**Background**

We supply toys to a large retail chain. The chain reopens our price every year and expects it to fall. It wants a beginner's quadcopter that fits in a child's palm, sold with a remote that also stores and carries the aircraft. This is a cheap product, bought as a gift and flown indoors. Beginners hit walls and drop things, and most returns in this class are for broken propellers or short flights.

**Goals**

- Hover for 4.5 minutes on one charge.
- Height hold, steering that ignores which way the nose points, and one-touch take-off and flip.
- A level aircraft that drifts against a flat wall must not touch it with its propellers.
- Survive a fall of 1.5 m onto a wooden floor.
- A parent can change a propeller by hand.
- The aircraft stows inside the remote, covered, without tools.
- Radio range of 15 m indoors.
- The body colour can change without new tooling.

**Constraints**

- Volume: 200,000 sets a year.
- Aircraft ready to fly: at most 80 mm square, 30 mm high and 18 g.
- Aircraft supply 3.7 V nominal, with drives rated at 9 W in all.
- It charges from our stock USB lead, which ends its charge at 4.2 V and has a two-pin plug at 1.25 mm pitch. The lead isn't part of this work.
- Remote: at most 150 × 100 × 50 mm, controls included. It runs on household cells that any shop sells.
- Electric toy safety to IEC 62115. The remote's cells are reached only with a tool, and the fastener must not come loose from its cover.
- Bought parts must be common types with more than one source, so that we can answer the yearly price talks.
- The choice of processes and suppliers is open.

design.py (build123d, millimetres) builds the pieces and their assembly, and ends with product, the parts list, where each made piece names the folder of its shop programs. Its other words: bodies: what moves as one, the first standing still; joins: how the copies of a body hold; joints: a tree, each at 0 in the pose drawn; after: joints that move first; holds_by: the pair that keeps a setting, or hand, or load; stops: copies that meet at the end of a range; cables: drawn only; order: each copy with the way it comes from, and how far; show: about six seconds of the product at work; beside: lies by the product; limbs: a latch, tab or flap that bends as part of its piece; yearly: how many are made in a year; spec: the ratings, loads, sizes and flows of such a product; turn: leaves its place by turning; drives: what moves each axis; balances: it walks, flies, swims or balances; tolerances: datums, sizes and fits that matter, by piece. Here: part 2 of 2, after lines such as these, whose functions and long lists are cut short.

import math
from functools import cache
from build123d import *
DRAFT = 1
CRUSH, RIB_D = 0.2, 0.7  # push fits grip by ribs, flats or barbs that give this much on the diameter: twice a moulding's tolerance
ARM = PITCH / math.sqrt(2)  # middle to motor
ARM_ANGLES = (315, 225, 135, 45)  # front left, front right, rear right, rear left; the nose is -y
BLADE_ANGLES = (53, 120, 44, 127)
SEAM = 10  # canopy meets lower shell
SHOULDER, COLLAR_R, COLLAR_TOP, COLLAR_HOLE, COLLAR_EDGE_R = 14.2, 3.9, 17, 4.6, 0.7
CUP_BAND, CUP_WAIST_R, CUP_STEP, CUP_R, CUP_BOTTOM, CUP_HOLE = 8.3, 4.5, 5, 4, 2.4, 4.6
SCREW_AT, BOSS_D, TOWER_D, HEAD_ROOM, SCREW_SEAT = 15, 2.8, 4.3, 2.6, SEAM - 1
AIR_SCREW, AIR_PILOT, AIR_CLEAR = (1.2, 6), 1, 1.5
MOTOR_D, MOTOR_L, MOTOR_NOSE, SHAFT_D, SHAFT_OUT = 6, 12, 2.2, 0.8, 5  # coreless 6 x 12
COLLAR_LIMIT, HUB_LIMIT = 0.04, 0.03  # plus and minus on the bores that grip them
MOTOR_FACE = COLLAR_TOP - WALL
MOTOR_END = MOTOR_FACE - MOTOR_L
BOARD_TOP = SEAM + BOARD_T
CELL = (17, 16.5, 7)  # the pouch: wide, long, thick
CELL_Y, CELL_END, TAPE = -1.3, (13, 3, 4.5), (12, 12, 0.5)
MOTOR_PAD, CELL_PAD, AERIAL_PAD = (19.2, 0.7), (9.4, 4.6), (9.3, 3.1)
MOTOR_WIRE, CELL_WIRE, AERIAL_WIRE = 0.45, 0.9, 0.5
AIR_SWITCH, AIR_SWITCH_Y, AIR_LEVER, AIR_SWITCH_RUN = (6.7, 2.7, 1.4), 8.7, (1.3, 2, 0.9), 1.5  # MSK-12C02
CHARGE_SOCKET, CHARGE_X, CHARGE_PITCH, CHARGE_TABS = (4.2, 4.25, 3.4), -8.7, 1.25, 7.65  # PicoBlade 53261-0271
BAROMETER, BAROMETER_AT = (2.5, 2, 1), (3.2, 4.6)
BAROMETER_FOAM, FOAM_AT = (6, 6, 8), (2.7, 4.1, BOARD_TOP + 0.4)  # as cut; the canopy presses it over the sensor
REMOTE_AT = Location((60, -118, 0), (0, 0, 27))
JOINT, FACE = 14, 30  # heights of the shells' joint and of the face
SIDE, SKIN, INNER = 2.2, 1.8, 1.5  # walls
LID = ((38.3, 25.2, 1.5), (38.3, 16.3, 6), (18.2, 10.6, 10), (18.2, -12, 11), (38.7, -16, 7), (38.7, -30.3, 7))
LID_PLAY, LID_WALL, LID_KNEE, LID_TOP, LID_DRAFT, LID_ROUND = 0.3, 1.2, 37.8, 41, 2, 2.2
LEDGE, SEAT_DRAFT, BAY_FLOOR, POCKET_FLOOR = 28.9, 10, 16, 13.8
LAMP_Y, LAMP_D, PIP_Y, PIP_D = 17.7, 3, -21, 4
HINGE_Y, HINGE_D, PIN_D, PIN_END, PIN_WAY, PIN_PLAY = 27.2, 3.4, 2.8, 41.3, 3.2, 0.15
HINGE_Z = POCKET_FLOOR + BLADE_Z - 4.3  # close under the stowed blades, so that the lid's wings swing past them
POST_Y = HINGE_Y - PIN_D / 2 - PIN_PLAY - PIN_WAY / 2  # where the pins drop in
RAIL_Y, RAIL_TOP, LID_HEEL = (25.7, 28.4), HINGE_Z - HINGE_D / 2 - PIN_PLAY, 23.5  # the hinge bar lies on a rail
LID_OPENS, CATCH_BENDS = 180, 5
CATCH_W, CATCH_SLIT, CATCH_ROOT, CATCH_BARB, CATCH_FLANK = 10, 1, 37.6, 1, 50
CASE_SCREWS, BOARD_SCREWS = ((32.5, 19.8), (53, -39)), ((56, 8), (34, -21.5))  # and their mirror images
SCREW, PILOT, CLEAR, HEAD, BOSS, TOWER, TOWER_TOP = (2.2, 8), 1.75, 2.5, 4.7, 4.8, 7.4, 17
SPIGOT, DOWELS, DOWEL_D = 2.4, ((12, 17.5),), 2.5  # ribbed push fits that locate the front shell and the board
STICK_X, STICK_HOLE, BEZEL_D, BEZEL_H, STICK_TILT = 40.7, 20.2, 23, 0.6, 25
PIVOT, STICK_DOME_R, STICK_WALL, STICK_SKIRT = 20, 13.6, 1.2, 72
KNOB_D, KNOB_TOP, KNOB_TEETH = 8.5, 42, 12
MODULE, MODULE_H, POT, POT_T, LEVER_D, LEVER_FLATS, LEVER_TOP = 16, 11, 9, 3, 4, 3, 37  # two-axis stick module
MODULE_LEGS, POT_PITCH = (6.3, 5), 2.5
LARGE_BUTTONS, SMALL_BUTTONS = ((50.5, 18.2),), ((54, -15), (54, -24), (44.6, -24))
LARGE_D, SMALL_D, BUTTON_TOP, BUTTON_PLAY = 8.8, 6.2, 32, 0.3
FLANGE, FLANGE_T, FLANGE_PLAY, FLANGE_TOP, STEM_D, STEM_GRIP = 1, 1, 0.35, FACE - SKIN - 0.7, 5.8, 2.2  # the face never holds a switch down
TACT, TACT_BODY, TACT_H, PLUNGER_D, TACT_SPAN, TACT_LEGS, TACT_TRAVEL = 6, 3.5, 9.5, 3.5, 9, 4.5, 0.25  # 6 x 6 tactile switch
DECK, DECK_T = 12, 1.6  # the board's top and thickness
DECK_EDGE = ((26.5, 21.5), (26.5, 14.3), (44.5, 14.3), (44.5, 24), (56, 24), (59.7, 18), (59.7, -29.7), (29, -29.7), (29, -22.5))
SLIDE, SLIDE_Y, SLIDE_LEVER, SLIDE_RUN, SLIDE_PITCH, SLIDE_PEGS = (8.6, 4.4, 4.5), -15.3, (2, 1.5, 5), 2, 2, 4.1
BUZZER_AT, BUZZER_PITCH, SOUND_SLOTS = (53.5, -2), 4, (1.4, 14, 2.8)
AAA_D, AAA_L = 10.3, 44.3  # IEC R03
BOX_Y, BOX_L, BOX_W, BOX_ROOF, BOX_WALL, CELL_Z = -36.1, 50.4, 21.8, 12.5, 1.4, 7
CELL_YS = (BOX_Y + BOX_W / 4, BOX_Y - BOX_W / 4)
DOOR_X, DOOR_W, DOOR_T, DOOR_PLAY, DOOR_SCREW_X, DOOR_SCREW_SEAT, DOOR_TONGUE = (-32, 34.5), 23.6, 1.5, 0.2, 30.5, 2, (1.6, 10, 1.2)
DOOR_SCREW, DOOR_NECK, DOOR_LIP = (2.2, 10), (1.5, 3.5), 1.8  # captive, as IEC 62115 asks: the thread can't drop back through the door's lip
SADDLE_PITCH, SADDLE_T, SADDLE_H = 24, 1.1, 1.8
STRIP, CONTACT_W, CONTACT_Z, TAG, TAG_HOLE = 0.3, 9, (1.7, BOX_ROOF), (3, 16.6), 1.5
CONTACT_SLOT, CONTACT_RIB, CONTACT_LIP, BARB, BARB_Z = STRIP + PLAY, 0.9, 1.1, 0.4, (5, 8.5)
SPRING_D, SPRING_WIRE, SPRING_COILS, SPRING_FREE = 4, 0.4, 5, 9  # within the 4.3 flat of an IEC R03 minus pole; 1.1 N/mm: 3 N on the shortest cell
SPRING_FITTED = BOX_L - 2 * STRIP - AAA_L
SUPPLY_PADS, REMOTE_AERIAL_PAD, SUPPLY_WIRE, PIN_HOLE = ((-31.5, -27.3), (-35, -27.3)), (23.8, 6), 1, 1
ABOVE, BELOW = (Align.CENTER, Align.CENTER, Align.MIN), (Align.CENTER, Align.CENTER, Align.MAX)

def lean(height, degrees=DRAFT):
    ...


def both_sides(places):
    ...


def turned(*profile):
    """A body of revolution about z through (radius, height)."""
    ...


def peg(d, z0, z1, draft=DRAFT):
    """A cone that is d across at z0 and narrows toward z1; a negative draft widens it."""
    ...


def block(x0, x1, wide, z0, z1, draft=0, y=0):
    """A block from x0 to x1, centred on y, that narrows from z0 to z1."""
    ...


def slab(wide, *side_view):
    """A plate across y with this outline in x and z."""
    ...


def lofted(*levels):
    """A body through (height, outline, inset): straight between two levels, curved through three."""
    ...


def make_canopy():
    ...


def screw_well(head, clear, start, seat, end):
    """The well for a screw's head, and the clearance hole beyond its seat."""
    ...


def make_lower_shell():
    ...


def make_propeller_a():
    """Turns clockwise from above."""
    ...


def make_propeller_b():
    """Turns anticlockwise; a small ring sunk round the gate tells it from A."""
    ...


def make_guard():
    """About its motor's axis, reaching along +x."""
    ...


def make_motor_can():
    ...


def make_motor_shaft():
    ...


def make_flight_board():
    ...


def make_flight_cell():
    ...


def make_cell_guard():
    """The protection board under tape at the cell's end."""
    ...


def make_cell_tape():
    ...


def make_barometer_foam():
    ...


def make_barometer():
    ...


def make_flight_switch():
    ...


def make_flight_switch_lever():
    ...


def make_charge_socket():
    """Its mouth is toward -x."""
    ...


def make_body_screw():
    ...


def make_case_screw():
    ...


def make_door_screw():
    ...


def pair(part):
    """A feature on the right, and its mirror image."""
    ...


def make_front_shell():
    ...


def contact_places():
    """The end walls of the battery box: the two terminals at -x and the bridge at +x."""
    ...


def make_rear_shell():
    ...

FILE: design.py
@cache
def make_battery_door():
    reach, wide, thick = DOOR_TONGUE
    with BuildPart() as saddles:  # they keep the cells from rattling
        with GridLocations(SADDLE_PITCH, 1, 2, 1):
            add(block(-SADDLE_T / 2, SADDLE_T / 2, BOX_W - 2, DOOR_T, DOOR_T + SADDLE_H, DRAFT, BOX_Y))
        with Locations(*[(0, y, CELL_Z) for y in CELL_YS]):
            Cylinder(AAA_D / 2, AAA_L, rotation=(0, 90, 0), mode=Mode.SUBTRACT)
    with BuildPart() as door:
        add(block(*DOOR_X, DOOR_W, DOOR_T, 0, 3, BOX_Y))
        add(saddles.part)
        with Locations((0, BOX_Y)):
            add(slab(wide, (DOOR_X[0], DOOR_T), (DOOR_X[0], SKIN + 0.1), (DOOR_X[0] - reach, SKIN + 0.1), (DOOR_X[0] - reach + 0.3, SKIN + 0.1 + thick),
                     (DOOR_X[0] + 1.4, SKIN + 0.1 + thick), (DOOR_X[0] + 1.9, DOOR_T)))
        with Locations((DOOR_SCREW_X, BOX_Y)):
            add(peg(HEAD + 2.1, DOOR_T, DOOR_T + SKIN, 10))
            add(screw_well(HEAD - 0.2, DOOR_LIP, 0, DOOR_SCREW_SEAT, DOOR_T + SKIN), mode=Mode.SUBTRACT)
    return door.part


def contact_edge(wide):
    """One edge of a contact plate with its two barbs, as (across, height)."""
    tip, root = wide / 2, wide / 2 - BARB
    return [(root, CONTACT_Z[0]), *[corner for z in BARB_Z for corner in ((root, z - BARB), (tip, z), (tip, z + 0.8), (root, z + 2.4))], (root, CONTACT_Z[1])]


def contact(wide, tag):
    """A plate against the wall x = 0. A cell's plus pole bears on it, or the spring for a minus pole stands on it."""
    with BuildPart() as plate:
        with BuildSketch(Plane.YZ) as flat:
            Polygon(*contact_edge(wide), *[(-y, z) for y, z in contact_edge(wide)[::-1]], align=None)
            fillet(flat.vertices().group_by(Axis.Y)[0] + flat.vertices().group_by(Axis.Y)[-1], 0.5)
            if tag:
                with Locations((0, TAG[1])):
                    RectangleRounded(TAG[0], TAG[1] - CONTACT_Z[1] + 1, 0.5, align=(Align.CENTER, Align.MAX))
            with Locations((0, TAG[1] - TAG[0] / 2 if tag else CELL_Z)):
                Circle(TAG_HOLE / 2, mode=Mode.SUBTRACT)
        extrude(amount=STRIP)
    return plate.part


def make_cell_terminal():
    return contact(CONTACT_W, True)


def make_cell_bridge():
    return contact(CONTACT_W + BOX_W / 2, False)


def make_cell_spring():
    with BuildPart() as spring:
        Cylinder(SPRING_D / 2, SPRING_FITTED, align=ABOVE)
        Cylinder(SPRING_D / 2 - SPRING_WIRE, SPRING_FITTED, align=ABOVE, mode=Mode.SUBTRACT)
    return spring.part


def make_aaa_cell():
    r = AAA_D / 2
    return turned((0, 0), (r - 0.4, 0), (r, 0.5), (r, AAA_L - 1.7), (r - 0.4, AAA_L - 1.2), (1.85, AAA_L - 1.2), (1.85, AAA_L), (0, AAA_L))


# ================================================================ remote: lid, sticks and buttons
@cache
def lid_body(inset):
    foot, top = LEDGE + 0.1, LID_TOP - inset
    knee = inset + lean(LID_KNEE - foot, LID_DRAFT)
    with BuildPart() as body:
        add(lofted((foot, LID, inset), (LID_KNEE, LID, knee)))
        add(lofted((LID_KNEE, LID, knee), (LID_KNEE + 0.7 * (top - LID_KNEE), LID, knee + 0.33 * (LID_ROUND - inset / 2)), (top, LID, knee + LID_ROUND - inset / 2)))
    return body.part


def barb_height():
    """Where the tip of the lid's barb lies."""
    return LEDGE - INNER - 0.05 - lean(CATCH_BARB - LID_PLAY, 90 - CATCH_FLANK)


def catch_tab():
    """The lid's hook below its rim; both flanks of the barb slope, so that a finger's pull frees it."""
    face, tip = LID[-1][1], barb_height()
    with BuildPart() as tab:
        with BuildSketch(Plane.YZ):
            Polygon((face, LEDGE + 0.1), (face, tip + lean(CATCH_BARB, 90 - CATCH_FLANK)), (face - CATCH_BARB, tip), (face + 0.2, tip - 2), (face + LID_WALL - 0.1, tip - 2),
                    (face + LID_WALL, LEDGE + 0.1), align=None)
        extrude(amount=CATCH_W / 2, both=True)
    return tab.part


def lid_heel():
    """What is left off the lid below its hinge, because it would swing into the bay."""
    with BuildPart() as heel:
        with BuildSketch(Plane.YZ):
            Polygon((LID_HEEL - 1, LEDGE), (LID_HEEL, HINGE_Z), (2 * HINGE_Y, HINGE_Z), (2 * HINGE_Y, LEDGE), align=None)
        extrude(amount=2 * PIN_END, both=True)
    return heel.part


def catch_slits():
    """They free the hook's arm."""
    return pair(block(CATCH_W / 2, CATCH_W / 2 + CATCH_SLIT + 0.2, 6, LEDGE, CATCH_ROOT, 0.5, LID[-1][1]))


@cache
def make_bay_lid():
    web = HINGE_Y - LID[0][1] + LID_WALL - 0.4
    with BuildPart() as lid:
        add(lid_body(0))
        add(lid_body(LID_WALL), mode=Mode.SUBTRACT)
        add(lid_heel(), mode=Mode.SUBTRACT)
        with Locations((0, HINGE_Y, HINGE_Z)):
            Cylinder(HINGE_D / 2, 2 * LID[0][0], rotation=(0, 90, 0))
            Cylinder(PIN_D / 2, 2 * PIN_END, rotation=(0, 90, 0))
        add(block(0.3 - LID[0][0], LID[0][0] - 0.3, web, HINGE_Z, HINGE_Z + HINGE_D / 2 - 0.2, DRAFT, HINGE_Y - web / 2))  # web from the bar to the wall
        chamfer(lid.edges().group_by(Axis.X)[0] + lid.edges().group_by(Axis.X)[-1], 0.3)
        add(catch_slits(), mode=Mode.SUBTRACT)
        add(catch_tab())
    return lid.part


def stick_rim():
    """Radius and height of the dome's rim, from the pivot."""
    return STICK_DOME_R * math.sin(math.radians(STICK_SKIRT)), STICK_DOME_R * math.cos(math.radians(STICK_SKIRT))


@cache
def make_stick_cap():
    """About the stick's pivot."""
    top, neck, inner, (rim, low) = KNOB_TOP - PIVOT, KNOB_D / 2 + 0.15, STICK_DOME_R - STICK_WALL, stick_rim()
    bore, seat = KNOB_D / 2 - STICK_WALL, LEVER_TOP - PIVOT
    with BuildPart() as ribs:  # four ribs grip the lever and stop on its end
        with PolarLocations(0, 2, 0, 180):
            add(block(-bore - 0.3, bore + 0.3, 1.1, top - 2, inner - 0.3, 0.5))
        with BuildSketch(Plane.XY.offset(seat)):
            Rectangle(LEVER_D - CRUSH, LEVER_FLATS - CRUSH)
        extrude(amount=-seat, mode=Mode.SUBTRACT)
    with BuildPart() as cap:
        with BuildSketch(Plane.XZ):
            with BuildLine():
                outside = RadiusArc((neck, math.sqrt(STICK_DOME_R ** 2 - neck ** 2)), (rim, low), STICK_DOME_R)
                inside = RadiusArc((bore + 0.15, math.sqrt(inner ** 2 - (bore + 0.15) ** 2)), (math.sqrt(inner ** 2 - (low - 0.7) ** 2), low - 0.7), inner)
                Polyline(outside @ 1, (rim, low - 0.7), inside @ 1)
                Polyline(inside @ 0, (bore, top - 2.4), (0, top - 2.4), (0, top - 1.2), (KNOB_D / 2 - 2.4, top - 1.2), (KNOB_D / 2 - 1.6, top - 0.6), (KNOB_D / 2 - 0.5, top - 0.6),
                         (KNOB_D / 2, top - 1.1), outside @ 0)
            make_face()
        revolve(axis=Axis.Z)
        with PolarLocations(KNOB_D / 2 - 1.05, KNOB_TEETH):
            add(block(-0.5, 0.5, 0.9, top - 0.6, top, 15))  # thumb grip
        add(ribs.part)
    return cap.part


def button(d):
    """It sits loosely over its switch's plunger, and its flange keeps it behind the face."""
    seat, bore, under = DECK + TACT_H, PLUNGER_D / 2 + 0.15, FLANGE_TOP - FLANGE_T
    with BuildPart() as cap:
        with BuildSketch(Plane.XZ) as side:
            Polygon((0, BUTTON_TOP), (d / 2 - 0.05, BUTTON_TOP - 0.3), (d / 2, FLANGE_TOP), (d / 2 + FLANGE, FLANGE_TOP), (d / 2 + FLANGE, under), (d / 2 - 0.05, under),
                    (STEM_D / 2 + 0.05, under - 0.1 - (d - SMALL_D) / 2), (STEM_D / 2, seat - STEM_GRIP), (bore + 0.3, seat - STEM_GRIP), (bore + 0.02, seat - STEM_GRIP + 0.3), (bore, seat),
                    (bore - 0.6, seat), (bore - 0.7, BUTTON_TOP - 1.5), (0, BUTTON_TOP - 1.5), align=None)
            fillet(side.vertices().group_by(Axis.Y)[-2], 0.7)
        revolve(axis=Axis.Z)
    return cap.part


@cache
def make_large_button():
    return button(LARGE_D)


@cache
def make_small_button():
    return button(SMALL_D)


# ================================================================ remote: board and bought parts
def module_pins():
    """Frame legs, then the three pins of each potentiometer."""
    away = MODULE / 2 + POT_T / 2
    return both_sides([(MODULE_LEGS[0], y) for y in (-MODULE_LEGS[1], MODULE_LEGS[1])]), [(-away, k * POT_PITCH) for k in (-1, 0, 1)], [(k * POT_PITCH, -away) for k in (-1, 0, 1)]


def make_stick_module():
    """On the board's top; the lever's pivot lies PIVOT - DECK above it."""
    pivot = PIVOT - DECK
    with BuildPart() as frame:
        Box(MODULE, MODULE, MODULE_H, align=ABOVE)
        with Locations((0, 0, 1.5)):
            Box(MODULE - 2, MODULE - 2, MODULE_H, align=ABOVE, mode=Mode.SUBTRACT)
        with PolarLocations(MODULE / 2 + POT_T / 2, 2, 180, 180):  # potentiometers
            Box(POT_T, POT, pivot, align=ABOVE)
            with Locations((0, 0, pivot)):
                Cylinder(POT / 2 - 0.1, POT_T, rotation=(0, 90, 0))
        with Locations((0, 0, pivot)):
            Cylinder(1.05, MODULE - 0.6, rotation=(90, 0, 0), mode=Mode.SUBTRACT)
        with Locations(*[place for row in module_pins() for place in row]):
            Cylinder(0.4, DECK_T + 1.5, align=BELOW)
    return frame.part


def make_stick_gimbal():
    """About the pivot; it rocks about y in the frame and carries the lever."""
    with BuildPart() as yoke:
        Box(8, MODULE - 2.2, 4)
        Cylinder(1, MODULE - 0.8, rotation=(90, 0, 0))
        Box(LEVER_D + 0.2, 8.5, 4, mode=Mode.SUBTRACT)
        Cylinder(0.85, 8, rotation=(0, 90, 0), mode=Mode.SUBTRACT)
    return yoke.part


def make_stick_lever():
    with BuildPart() as lever:
        with Locations((0, 0, -3)):
            Cylinder(LEVER_D / 2, LEVER_TOP - PIVOT + 3, align=ABOVE)
        with Locations(*[(0, side * (LEVER_FLATS + LEVER_D) / 2, 6) for side in (-1, 1)]):
            Box(LEVER_D, LEVER_D, LEVER_TOP, align=ABOVE, mode=Mode.SUBTRACT)
        chamfer(lever.edges().group_by(Axis.Z)[-1], 0.3)
        Cylinder(0.8, 7.6, rotation=(0, 90, 0))
    return lever.part


def make_tactile_switch():
    """Its terminals stand at +x and -x."""
    side, end = TACT / 2, TACT_SPAN / 2
    leg = [(side - 0.3, 1), (side - 0.3, 1.3), (side + 0.7, 1.3), (side + 0.7, 0.3), (end, 0.3), (end, 0), (side + 0.4, 0), (side + 0.4, 1)]
    with BuildPart() as body:
        Box(TACT, TACT, TACT_BODY - 0.4, align=ABOVE)
        with Locations((0, 0, TACT_BODY)):
            Box(TACT - 0.3, TACT - 0.3, 0.4, align=BELOW)  # steel cover
            with GridLocations(0.76 * TACT, 0.76 * TACT, 2, 2):
                Cylinder(0.07 * TACT, 0.2, align=ABOVE)  # the pegs that rivet it on
            Cylinder(PLUNGER_D / 2 + 0.1, 2.6, mode=Mode.SUBTRACT)
        with GridLocations(1, TACT_LEGS, 1, 2):
            add(pair(slab(0.7, *leg)))
    return body.part


def make_tactile_plunger():
    with BuildPart() as plunger:
        with Locations((0, 0, TACT_H)):
            Cylinder(PLUNGER_D / 2, TACT_H - TACT_BODY + 0.8, align=BELOW)
        chamfer(plunger.edges().group_by(Axis.Z)[-1], 0.15)
    return plunger.part


def slide_pins():
    return [(k * SLIDE_PITCH, 0) for k in (-1, 0, 1)], both_sides([(SLIDE_PEGS, 0)])


def make_remote_switch():
    with BuildPart() as body:
        Box(*SLIDE, align=ABOVE)
        with Locations((0, 0, SLIDE[2])):
            Box(SLIDE_LEVER[0] + SLIDE_RUN + 0.1, SLIDE_LEVER[1] + 0.1, 2, mode=Mode.SUBTRACT)
        with Locations(*[place for row in slide_pins() for place in row]):
            Box(0.4, 0.6, DECK_T + 1.2, align=BELOW)
    return body.part


def make_remote_switch_lever():
    with BuildPart() as lever:
        with Locations((-SLIDE_RUN / 2, 0, SLIDE[2] - 0.95)):
            Box(SLIDE_LEVER[0], SLIDE_LEVER[1], SLIDE_LEVER[2] + 0.95, align=ABOVE)
    return lever.part


LAMP_PINS = both_sides([(1.27, 0)])


def make_lamp():
    with BuildPart() as lamp:
        Cylinder(LAMP_D / 2, 5.2, align=ABOVE)
        fillet(lamp.edges().group_by(Axis.Z)[-1], LAMP_D / 2 - 0.1)
        Cylinder(LAMP_D / 2 + 0.4, 1, align=ABOVE)
        with Locations(*LAMP_PINS):
            Cylinder(0.25, DECK_T + 1.2, align=BELOW)
    return lamp.part


@cache
def remote_board_outline():
    with BuildSketch() as shape:
        Polygon(*[(-x, y) for x, y in DECK_EDGE], *DECK_EDGE[::-1], align=None)
        fillet(shape.vertices(), 1)
    return shape.sketch


def make_remote_board():
    pins = [(side * STICK_X + x, y) for side in (-1, 1) for row in module_pins() for x, y in row] + [(x, SLIDE_Y) for row in slide_pins() for x, y in row] + [(x, LAMP_Y) for x, y in LAMP_PINS]
    pins += [(BUZZER_AT[0], BUZZER_AT[1] + side * BUZZER_PITCH / 2) for side in (-1, 1)]
    with BuildPart() as board:
        extrude(remote_board_outline(), amount=DECK_T, dir=(0, 0, 1))
        with Locations(*both_sides(BOARD_SCREWS)):
            Hole(CLEAR / 2)
        with Locations(*both_sides(DOWELS)):
            Hole(DOWEL_D / 2)
        with Locations(*pins, *SUPPLY_PADS, REMOTE_AERIAL_PAD):
            Hole(PIN_HOLE / 2)
    return board.part


# ================================================================ the set, as it lies
def on_remote(x=0, y=0, z=0, turn=(0, 0, 0)):
    return REMOTE_AT * Location((x, y, z), turn)


def point(place, *at):
    return [round(v, 3) for v in (place * Pos(*at)).position]


def way(place, *along):
    return [round(v, 5) for v in (place * Pos(*along)).position - place.position]


def wire(d, colour, place, *steps):
    return {"d": d, "finish": f"{colour} plastic", "through": [["airframe", point(place, *at), way(place, *Vector(along).normalized())] for at, along in steps]}


def copies(name, count):
    return [f"{name}-{k + 1}" for k in range(count)]


PODS = [Rot(0, 0, angle) * Pos(ARM, 0, 0) for angle in ARM_ANGLES]
ROTORS = [Pos(place.position) * Rot(0, 0, angle) for place, angle in zip(PODS, BLADE_ANGLES)]
STICKS = {"left": -STICK_X, "right": STICK_X}
BUTTON_PLACES = both_sides(LARGE_BUTTONS) + both_sides(SMALL_BUTTONS)
TACT_TURNS = [0 if (abs(x), y) == SMALL_BUTTONS[0] else 90 for x, y in BUTTON_PLACES]  # so that neighbours' terminals clear each other
CELL_TOP = SEAM - TAPE[2]

if __name__ == "__main__":
    can, shaft, body_screw, case_screw, aaa, terminal = make_motor_can(), make_motor_shaft(), make_body_screw(), make_case_screw(), make_aaa_cell(), make_cell_terminal()
    module, gimbal, lever, tactile, plunger, spring = make_stick_module(), make_stick_gimbal(), make_stick_lever(), make_tactile_switch(), make_tactile_plunger(), make_cell_spring()
    upturned = (180, 0, 0)
    assembly = Compound(children=[
        Pos() * make_canopy(),  # Canopy-1
        Pos() * make_lower_shell(),  # Lower shell-1
        *[place * Pos(0, 0, MOTOR_FACE) * can for place in PODS],  # Motor can
        *[place * Pos(0, 0, MOTOR_FACE) * shaft for place in ROTORS],  # Motor shaft
        *[place * make_propeller_a() for place in ROTORS[::2]],  # Propeller A
        *[place * make_propeller_b() for place in ROTORS[1::2]],  # Propeller B
        *[place * make_guard() for place in PODS],  # Guard
        Pos(0, 0, SEAM) * make_flight_board(),  # Flight board-1
        Pos(0, AIR_SWITCH_Y, BOARD_TOP) * make_flight_switch(),  # Flight switch-1
        Pos(0, AIR_SWITCH_Y, BOARD_TOP) * make_flight_switch_lever(),  # Flight switch lever-1
        Pos(CHARGE_X, 0, BOARD_TOP) * make_charge_socket(),  # Charge socket-1
        Pos(*BAROMETER_AT, BOARD_TOP) * make_barometer(),  # Barometer-1
        Pos(*FOAM_AT) * make_barometer_foam(),  # Barometer foam-1
        Pos(0, CELL_Y, CELL_TOP) * make_cell_tape(),  # Cell tape-1
        Pos(0, CELL_Y, CELL_TOP) * make_flight_cell(),  # Flight cell-1
        Pos(0, CELL_Y, CELL_TOP) * make_cell_guard(),  # Cell protection-1
        *[Rot(0, 0, angle) * Location((SCREW_AT, 0, SCREW_SEAT), upturned) * body_screw for angle in ARM_ANGLES],  # Body screw
        on_remote() * make_rear_shell(),  # Rear shell-1
        on_remote() * make_front_shell(),  # Front shell-1
        on_remote() * make_bay_lid(),  # Bay lid-1
        on_remote() * make_battery_door(),  # Battery door-1
        on_remote(z=DECK - DECK_T) * make_remote_board(),  # Remote board-1
        *[on_remote(x, 0, DECK) * module for x in STICKS.values()],  # Stick module
        *[on_remote(x, 0, PIVOT) * gimbal for x in STICKS.values()],  # Stick gimbal
        *[on_remote(x, 0, PIVOT) * lever for x in STICKS.values()],  # Stick lever
        *[on_remote(x, 0, PIVOT) * make_stick_cap() for x in STICKS.values()],  # Stick cap
        *[on_remote(x, y, DECK, (0, 0, turn)) * tactile for (x, y), turn in zip(BUTTON_PLACES, TACT_TURNS)],  # Tactile switch
        *[on_remote(x, y, DECK) * plunger for x, y in BUTTON_PLACES],  # Tactile plunger
        *[on_remote(x, y) * make_large_button() for x, y in both_sides(LARGE_BUTTONS)],  # Large button
        *[on_remote(x, y) * make_small_button() for x, y in both_sides(SMALL_BUTTONS)],  # Small button
        on_remote(0, LAMP_Y, DECK) * make_lamp(),  # Lamp-1
        on_remote(0, SLIDE_Y, DECK - DECK_T, upturned) * make_remote_switch(),  # Remote switch-1
        on_remote(0, SLIDE_Y, DECK - DECK_T, upturned) * make_remote_switch_lever(),  # Remote switch lever-1
        *[REMOTE_AT * place * terminal for place in contact_places()[:2]],  # Cell terminal
        REMOTE_AT * contact_places()[2] * make_cell_bridge(),  # Cell bridge-1
        *[on_remote(side * (BOX_L / 2 - STRIP), y, CELL_Z, (0, -side * 90, 0)) * spring for side, y in zip((1, -1), CELL_YS)],  # Cell spring
        *[on_remote(side * (BOX_L / 2 - STRIP - SPRING_FITTED), y, CELL_Z, (0, -side * 90, 0)) * aaa for side, y in zip((1, -1), CELL_YS)],  # AAA cell
        *[on_remote(x, y, DECK) * case_screw for x, y in both_sides(BOARD_SCREWS)],  # Case screw
        *[on_remote(x, y, TOWER_TOP - INNER, upturned) * case_screw for x, y in both_sides(CASE_SCREWS)],  # Case screw
        on_remote(DOOR_SCREW_X, BOX_Y, DOOR_SCREW_SEAT, upturned) * make_door_screw(),  # Door screw-1
    ])

UP, DOWN = [0, 0, 1], [0, 0, -1]
ACROSS, ALONG = way(REMOTE_AT, 1, 0, 0), way(REMOTE_AT, 0, 1, 0)  # of the remote
PROPELLERS = ["Propeller A-1", "Propeller B-1", "Propeller A-2", "Propeller B-2"]
BUTTONS = copies("Large button", 2) + copies("Small button", 6)
MOTOR = "coreless motor 6 x 12, shaft 0.8, 3.7 V, 0.6 A and 47000 rpm under load"
POUCH = "lithium polymer pouch cell 7 x 17 x 19.5, 3.7 V, 130 mAh, 30 C steady and 60 C burst, with protection board and thermistor"
STICK = "thumb joystick module 16 x 16, two 10 k potentiometers, self-centring spring"
TACTILE = "tactile switch 6 x 6 x 9.5, surface mount, 1.6 N"
SMALL_SLIDE, LARGE_SLIDE = "slide switch SPDT MSK-12C02, 6.7 x 2.7, 1.5 mm travel, 0.3 A", "slide switch SPDT, 8.6 x 4.4, 2 mm travel, lever 5"
REMOTE = [*[f"{name}-1" for name in ("Rear shell", "Front shell", "Bay lid", "Battery door", "Remote board", "Lamp", "Remote switch", "Remote switch lever", "Cell bridge")],
          *[copy for name in ("Stick module", "Stick gimbal", "Stick lever", "Stick cap", "Cell terminal", "Cell spring", "AAA cell") for copy in copies(name, 2)],
          *copies("Tactile switch", 8), *copies("Tactile plunger", 8), *BUTTONS, *copies("Case screw", 8), "Door screw-1"]


def made(name, material, finish):
    return {name: {"folder": name.lower().replace(" ", "_"), "material": material, "finish": finish}}


def bought(name, what, material, finish, grams):
    return {name: {"bought": what, "material": material, "finish": finish, "grams": grams}}


def put(names, direction, travel):
    return {"put": names, "from": direction, "travel": travel}


def motor_lead(place, side, colour):
    """Out of the brush cap, round under the can, up the duct and on to its pad under the arm."""
    y = side * 0.3
    return wire(MOTOR_WIRE, colour, place, ((-0.8, y, MOTOR_END + 0.4), DOWN), ((-2.2, y, CUP_BOTTOM + 0.5), (-1, 0, 0)), ((-3.6, y, MOTOR_END + 0.3), UP), ((-3.7, y, SEAM - 2), UP),
                ((-5.2, side * 0.45, SEAM - 0.45), (-1, side * 0.2, 0.2)), ((MOTOR_PAD[0] - ARM, side * MOTOR_PAD[1], SEAM - MOTOR_WIRE / 2), (-1, side * 0.2, 0.1)))


def spin(turns):
    """Rotors 1 and 3 turn clockwise, 2 and 4 anticlockwise."""
    return {f"rotor {k + 1}": 360 * turns[k % len(turns)] * (1 if k % 2 else -1) for k in range(4)}


product = {
    "name": "Nano quadcopter with storage remote",
    "yearly": 200000,
    "pieces": {
        **made("Canopy", "ABS", "#1a8ad6 plastic"),
        **made("Lower shell", "ABS", "white plastic"),
        **made("Propeller A", "PP", "white plastic"),
        **made("Propeller B", "PP", "#ff8438 plastic"),
        **made("Guard", "PP", "white plastic"),
        **made("Flight board", "FR4", "red plastic"),
        **made("Cell tape", "foam", "white foam"),
        **made("Barometer foam", "foam", "black foam"),
        **bought("Motor can", MOTOR, "steel, nickel plated", "nickel", 1.23),
        **bought("Motor shaft", MOTOR, "stainless steel", "steel", 0.068),
        **bought("Flight cell", POUCH, "foil pouch, lithium polymer", "silver foil", 3.2),
        **bought("Cell protection", POUCH, "circuit board under polyimide tape", "#e0a815 plastic", 0.2),
        **bought("Flight switch", SMALL_SLIDE, "zinc steel", "zinc steel", 0.08),
        **bought("Flight switch lever", SMALL_SLIDE, "pom", "black plastic", 0.01),
        **bought("Charge socket", "socket PicoBlade 53261-0271, 2 pins at 1.25 mm, side entry, 1 A", "pa6", "#efe9d8 plastic", 0.06),
        **bought("Barometer", "pressure sensor BMP280 or DPS310, 3 V", "steel", "steel", 0.01),
        "Body screw": {"bought": "TAPPING {}x{}".format(*AIR_SCREW)},
        **made("Front shell", "ABS", "white plastic"),
        **made("Rear shell", "ABS", "white plastic"),
        **made("Battery door", "ABS", "white plastic"),
        **made("Bay lid", "PC", "clear"),
        **made("Stick cap", "ABS", "black plastic"),
        **made("Large button", "ABS", "black plastic"),
        **made("Small button", "ABS", "black plastic"),
        **made("Remote board", "FR4", "yellow plastic"),
        **made("Cell terminal", "steel DC01", "nickel"),
        **made("Cell bridge", "steel DC01", "nickel"),
        **made("Cell spring", "spring steel", "nickel"),
        **bought("Stick module", STICK, "zinc steel", "zinc steel", 3.5),
        **bought("Stick gimbal", STICK, "pom", "white plastic", 0.4),
        **bought("Stick lever", STICK, "pom", "grey plastic", 0.3),
        **bought("Tactile switch", TACTILE, "pa6", "black plastic", 0.25),
        **bought("Tactile plunger", TACTILE, "pom", "grey plastic", 0.09),
        **bought("Remote switch", LARGE_SLIDE, "zinc steel", "zinc steel", 0.37),
        **bought("Remote switch lever", LARGE_SLIDE, "pom", "black plastic", 0.04),
        **bought("Lamp", "red LED 3 mm, 2 V, 5 mA", "epoxy", "#c8301c plastic", 0.1),
        "AAA cell": {"bought": "CELL AAA"},
        "Case screw": {"bought": "TAPPING {}x{}".format(*SCREW)},
        "Door screw": {"bought": "captive pan-head tapping screw {} x {}, neck {} x {}, cross recess".format(*DOOR_SCREW, *DOOR_NECK), "material": "zinc steel", "finish": "zinc steel", "grams": 0.38,
                       "threads": [{"male": True, "d": DOOR_SCREW[0], "pitch": -1, "from": [0, 0, -DOOR_NECK[1]], "to": [0, 0, -DOOR_SCREW[1]]}]},
    },
    "bodies": {
        "airframe": ["Canopy-1", "Lower shell-1"],
        **{f"rotor {k + 1}": [f"Motor shaft-{k + 1}", name] for k, name in enumerate(PROPELLERS)},
        "flight switch": ["Flight switch lever-1"],
        "lid": ["Bay lid-1"],
        **{f"{side} gimbal": [f"Stick gimbal-{k + 1}"] for k, side in enumerate(STICKS)},
        **{f"{side} stick": [f"Stick lever-{k + 1}", f"Stick cap-{k + 1}"] for k, side in enumerate(STICKS)},
        **{f"button {k + 1}": [f"Tactile plunger-{k + 1}", name] for k, name in enumerate(BUTTONS)},
        "remote switch": ["Remote switch lever-1"],
    },
    "joins": [
        *[[name, "Canopy-1", "press"] for name in copies("Motor can", 4)],
        *[[name, "Canopy-1", "snap"] for name in ("Lower shell-1", *copies("Guard", 4))],
        *[[f"Motor shaft-{k + 1}", name, "press"] for k, name in enumerate(PROPELLERS)],
        *[[name, "Flight board-1", "solder"] for name in ("Flight switch-1", "Charge socket-1", "Barometer-1")],
        ["Barometer foam-1", "Canopy-1", "glue"],  # its adhesive face is the top; bare open cells lie on the sensor
        ["Cell tape-1", "Flight board-1", "glue"], ["Cell tape-1", "Flight cell-1", "glue"],
        *[[name, "Remote board-1", "solder"] for name in (*copies("Stick module", 2), *copies("Tactile switch", 8), "Lamp-1", "Remote switch-1")],
        *[[f"Stick lever-{k}", f"Stick cap-{k}", "press"] for k in (1, 2)],
        *[[name, f"Tactile plunger-{k + 1}", "rests"] for k, name in enumerate(BUTTONS)],
        *[[name, "Rear shell-1", "press"] for name in (*copies("Cell terminal", 2), "Cell bridge-1")],
        *[[name, "Rear shell-1", "press"] for name in ("Remote board-1", "Front shell-1")],  # the ribs only locate them, and the screws hold them
        ["Cell spring-1", "Cell bridge-1", "solder"], ["Cell spring-2", "Cell terminal-2", "solder"],
        *[[name, "Battery door-1", "rests"] for name in copies("AAA cell", 2)],  # they lie in the door's saddles, but it is their springs that hold them
    ],

    "joints": [
        *[{"name": f"rotor {k + 1}", "type": "hinge", "on": "airframe", "moves": f"rotor {k + 1}", "at": point(place, 0, 0, MOTOR_FACE), "axis": UP} for k, place in enumerate(PODS)],
        {"name": "flight switch", "type": "slide", "on": "airframe", "moves": "flight switch", "at": [0, AIR_SWITCH_Y, BOARD_TOP + AIR_SWITCH[2] / 2], "axis": [1, 0, 0],
         "range": [0, AIR_SWITCH_RUN], "holds_by": ["Flight switch lever-1", "Flight switch-1"]},
        *[{"name": name, "type": "hinge", "on": "airframe", "moves": f"{side} gimbal", "at": point(REMOTE_AT, x, 0, PIVOT), "axis": ALONG, "range": [-STICK_TILT, STICK_TILT]}
          for name, (side, x) in zip(("yaw", "roll"), STICKS.items())],
        *[{"name": name, "type": "hinge", "on": f"{side} gimbal", "moves": f"{side} stick", "at": point(REMOTE_AT, x, 0, PIVOT), "axis": [-v for v in ACROSS], "range": [-STICK_TILT, STICK_TILT]}
          for name, (side, x) in zip(("throttle", "pitch"), STICKS.items())],
        *[{"name": f"button {k + 1}", "type": "slide", "on": "airframe", "moves": f"button {k + 1}", "at": point(REMOTE_AT, x, y, DECK + TACT_H), "axis": DOWN, "range": [0, TACT_TRAVEL]}
          for k, (x, y) in enumerate(BUTTON_PLACES)],
        {"name": "remote switch", "type": "slide", "on": "airframe", "moves": "remote switch", "at": point(REMOTE_AT, 0, SLIDE_Y, DECK - DECK_T - SLIDE[2]), "axis": ACROSS,
         "range": [0, SLIDE_RUN], "holds_by": ["Remote switch lever-1", "Remote switch-1"]},
        {"name": "lid", "type": "hinge", "on": "airframe", "moves": "lid", "at": point(REMOTE_AT, 0, HINGE_Y, HINGE_Z), "axis": [-v for v in ACROSS], "range": [0, LID_OPENS],
         "after": {"catch": CATCH_BENDS}, "holds_by": ["Bay lid-1", "Front shell-1"]},
    ],
    "stops": [{"joint": "lid", "at": LID_OPENS, "between": ["Bay lid-1", "Front shell-1"]}],
    "limbs": [{"name": "catch", "of": "Bay lid-1", "box": [[-CATCH_W / 2 - 0.3, LID[-1][1] - 2, LEDGE - 5], [CATCH_W / 2 + 0.3, LID[-1][1] + 3, CATCH_ROOT - 0.5]],
               "at": point(REMOTE_AT, 0, LID[-1][1] + 1.3, CATCH_ROOT - 0.5), "axis": ACROSS, "range": [0, CATCH_BENDS]}],
    "drives": [{"joint": f"rotor {k}", "by": [f"Motor can-{k}", f"Motor shaft-{k}"], "rated": 0.0002, "peak": 0.0006, "speed": 47000 * 6} for k in (1, 2, 3, 4)],
    "tolerances": {  # the core pins are sized so that these bores grip at both limits; each collar's ribs come from the pin that forms its bore
        **{name: {"features": [{"at": [0, 0, MOTOR_FACE + SHAFT_OUT / 2], "size": [-HUB_LIMIT, HUB_LIMIT]}]} for name in ("Propeller A", "Propeller B")},
        "Canopy": {"features": [{"at": point(place, 0, 0, (SHOULDER + MOTOR_FACE) / 2), "size": [-COLLAR_LIMIT, COLLAR_LIMIT]} for place in PODS]},
    },
    "balances": True,
    "beside": REMOTE,
    # Aircraft, cell rail: 3.7 V from the pouch cell by two leads. The cell gives 3.9 A steadily and 7.8 A in a burst; the motors take 1.8 A in a hover,
    #   2.6 A at full throttle (3.2 A on a fresh cell), and 7.2 A for the instant in which all four start or are blocked.
    #   Motors 1 to 4: 0.6 A each and 1.8 A stalled, MOSFETs Q1 to Q4 (AO3400A, 5.7 A) with flyback diodes, two leads each to pads under the arm.
    #   Shunt R13 in the cell's minus lead tells the processor the current: it ramps the motors up, and cuts them within 0.2 s when they take more than their duty explains.
    #   The two blue nose lamps and the charge socket lie on this rail too; the USB lead that holds the 4.2 V charger is left out
    # Aircraft, 3.0 V rail: cell, slide switch, regulator, 50 mA: processor, gyro and accelerometer, barometer, radio with wire aerial, two red tail lamps.
    #   With the switch off, resistors hold the gates low and so cut the motors. There are no brakes, encoders, fans or stop button.
    #   Each aerial is a quarter-wave wire, so its far end is free.
    # Remote, 3 V rail: two AAA cells, two leads, slide switch, 60 mA: processor, radio with wire aerial, sticks, buttons, lamp and buzzer.
    #   Processor and radio work down to 1.8 and 1.9 V, so the cells are used up.
    "cables": [
        *[motor_lead(place, side, colour) for k, place in enumerate(PODS) for side, colour in zip((1, -1), ("white", "black") if k % 2 else ("red", "blue"))],
        *[wire(CELL_WIRE, colour, Pos(), ((side * CELL_END[0] / 2, CELL_Y + (CELL[1] + CELL_END[1]) / 2, CELL_TOP - 4), (side, 0, 0.2)),
               ((side * (CELL_PAD[0] - 0.2), CELL_Y + CELL[1] / 2 + 0.3, CELL_TOP - 2.3), (side * 0.3, -1, 0.7)),
               ((side * CELL_PAD[0], CELL_PAD[1], SEAM - CELL_WIRE / 2), (0, -1, 0.4))) for side, colour in ((1, "red"), (-1, "black"))],
        wire(AERIAL_WIRE, "white", Pos(), ((*AERIAL_PAD, BOARD_TOP), UP), ((7, 0, 15.5), (-0.3, -1, 0.3)), ((0, -6.5, 17), (-1, 0, 0)), ((-6.5, 4, 17), (0, 1, 0))),
        *[wire(SUPPLY_WIRE, colour, REMOTE_AT, ((-BOX_L / 2, y, TAG[1] - TAG[0] / 2), (-1, 0, 0.4)), ((pad[0] + 1, (y + pad[1]) / 2 - 1, DECK + 6), (-0.5, 1, 0)), ((*pad, DECK), DOWN))
          for y, pad, colour in zip(CELL_YS, SUPPLY_PADS, ("red", "black"))],
        wire(AERIAL_WIRE, "white", REMOTE_AT, ((*REMOTE_AERIAL_PAD, DECK), UP), ((REMOTE_AERIAL_PAD[0] + 1, 1, FACE - 5), (0, -1, 0)), ((REMOTE_AERIAL_PAD[0] + 8, -11, FACE - 11), (0.6, -0.6, -0.6))),
    ],
    "order": [
        {"put": ["Canopy-1"]},
        put(["Barometer foam-1"], DOWN, 15),
        *[put([f"Motor can-{k}", f"Motor shaft-{k}"], DOWN, 20) for k in (1, 2, 3, 4)],
        {"group": "flight electronics", "steps": [
            {"put": ["Flight board-1"]},
            put(["Flight switch-1", "Flight switch lever-1"], UP, 5), put(["Charge socket-1", "Barometer-1"], UP, 5),
            put(["Cell tape-1"], DOWN, 5), put(["Flight cell-1", "Cell protection-1"], DOWN, 10)]},
        put(["@flight electronics"], DOWN, 20),
        put(["Lower shell-1"], DOWN, 20),
        put(copies("Body screw", 4), DOWN, 20),
        put(copies("Guard", 4), UP, 15),
        put(PROPELLERS, UP, 12),
        put(["Rear shell-1"], UP, 40),
        {"group": "bridge", "steps": [{"put": ["Cell bridge-1"]}, put(["Cell spring-1"], [-v for v in ACROSS], 8)]},
        {"group": "minus terminal", "steps": [{"put": ["Cell terminal-2"]}, put(["Cell spring-2"], ACROSS, 8)]},
        *[put([name], DOWN, 20) for name in ("Cell terminal-1", "@minus terminal", "@bridge")],
        {"group": "remote electronics", "steps": [
            {"put": ["Remote board-1"]},
            *[put([f"Tactile switch-{k + 1}", f"Tactile plunger-{k + 1}"], UP, 12) for k in range(len(BUTTONS))],
            *[put([f"Stick module-{k}", f"Stick gimbal-{k}", f"Stick lever-{k}"], UP, 20) for k in (1, 2)],
            put(["Lamp-1"], UP, 10), put(["Remote switch-1", "Remote switch lever-1"], DOWN, 10)]},
        put(["@remote electronics"], UP, 35),
        put(copies("Case screw", 4), UP, 35),
        put(BUTTONS, UP, 20),
        put(copies("Stick cap", 2), UP, 20),
        {"group": "front", "steps": [
            {"put": ["Front shell-1"]},
            {"put": ["Bay lid-1"], "turn": {"at": point(REMOTE_AT, 0, HINGE_Y, HINGE_Z), "axis": [-v for v in ACROSS], "angle": 60}, "path": [way(REMOTE_AT, 0, POST_Y - HINGE_Y, 0), [0, 0, 20]]}]},
        put(["@front"], UP, 40),
        put(copies("Case screw", 8)[4:], DOWN, 30),
        put(copies("AAA cell", 2), DOWN, 20),  # a hand tilts each in against its spring
        {"put": ["Battery door-1"], "turn": {"at": point(REMOTE_AT, DOOR_X[0], BOX_Y, DOOR_T), "axis": ALONG, "angle": 8}, "path": [way(REMOTE_AT, 1.7, 0, -0.25), [0, 0, -10]]},
        put(["Door screw-1"], DOWN, 15),
    ],
    "show": [
        {"move": {"flight switch": AIR_SWITCH_RUN, "remote switch": SLIDE_RUN}, "seconds": 0.4},
        {"light": True, "seconds": 0.3},
        {"move": {"button 1": TACT_TRAVEL, **spin((1,))}, "seconds": 0.6, "steady": True},  # take-off
        {"move": {"button 1": 0, "throttle": STICK_TILT, **spin((4,))}, "seconds": 1, "steady": True},  # climb
        {"move": {"throttle": 0, "yaw": -STICK_TILT, **spin((8, 6))}, "seconds": 1, "steady": True},  # the clockwise pair speeds up to yaw left
        {"move": {"yaw": 0, "pitch": STICK_TILT, **spin((10, 8, 12, 10))}, "seconds": 1, "steady": True},  # the rear pair speeds up to go forward
        {"move": {"pitch": 0, "roll": -STICK_TILT, **spin((12, 12, 16, 12))}, "seconds": 1, "steady": True},  # the right pair speeds up to go left
        {"move": {"roll": 0, "catch": CATCH_BENDS, **spin((13, 13, 17, 13))}, "seconds": 0.5},  # landing
        {"move": {"lid": LID_OPENS}, "seconds": 1},
    ],
    # The watts are the motors' rating. The run is a hover of 3.7 minutes: 6.6 W take 0.41 of the cell's 0.48 Wh.
    "spec": {"grams": 16, "volts": 3.7, "watts": 9, "run_hours": 0.062},
}
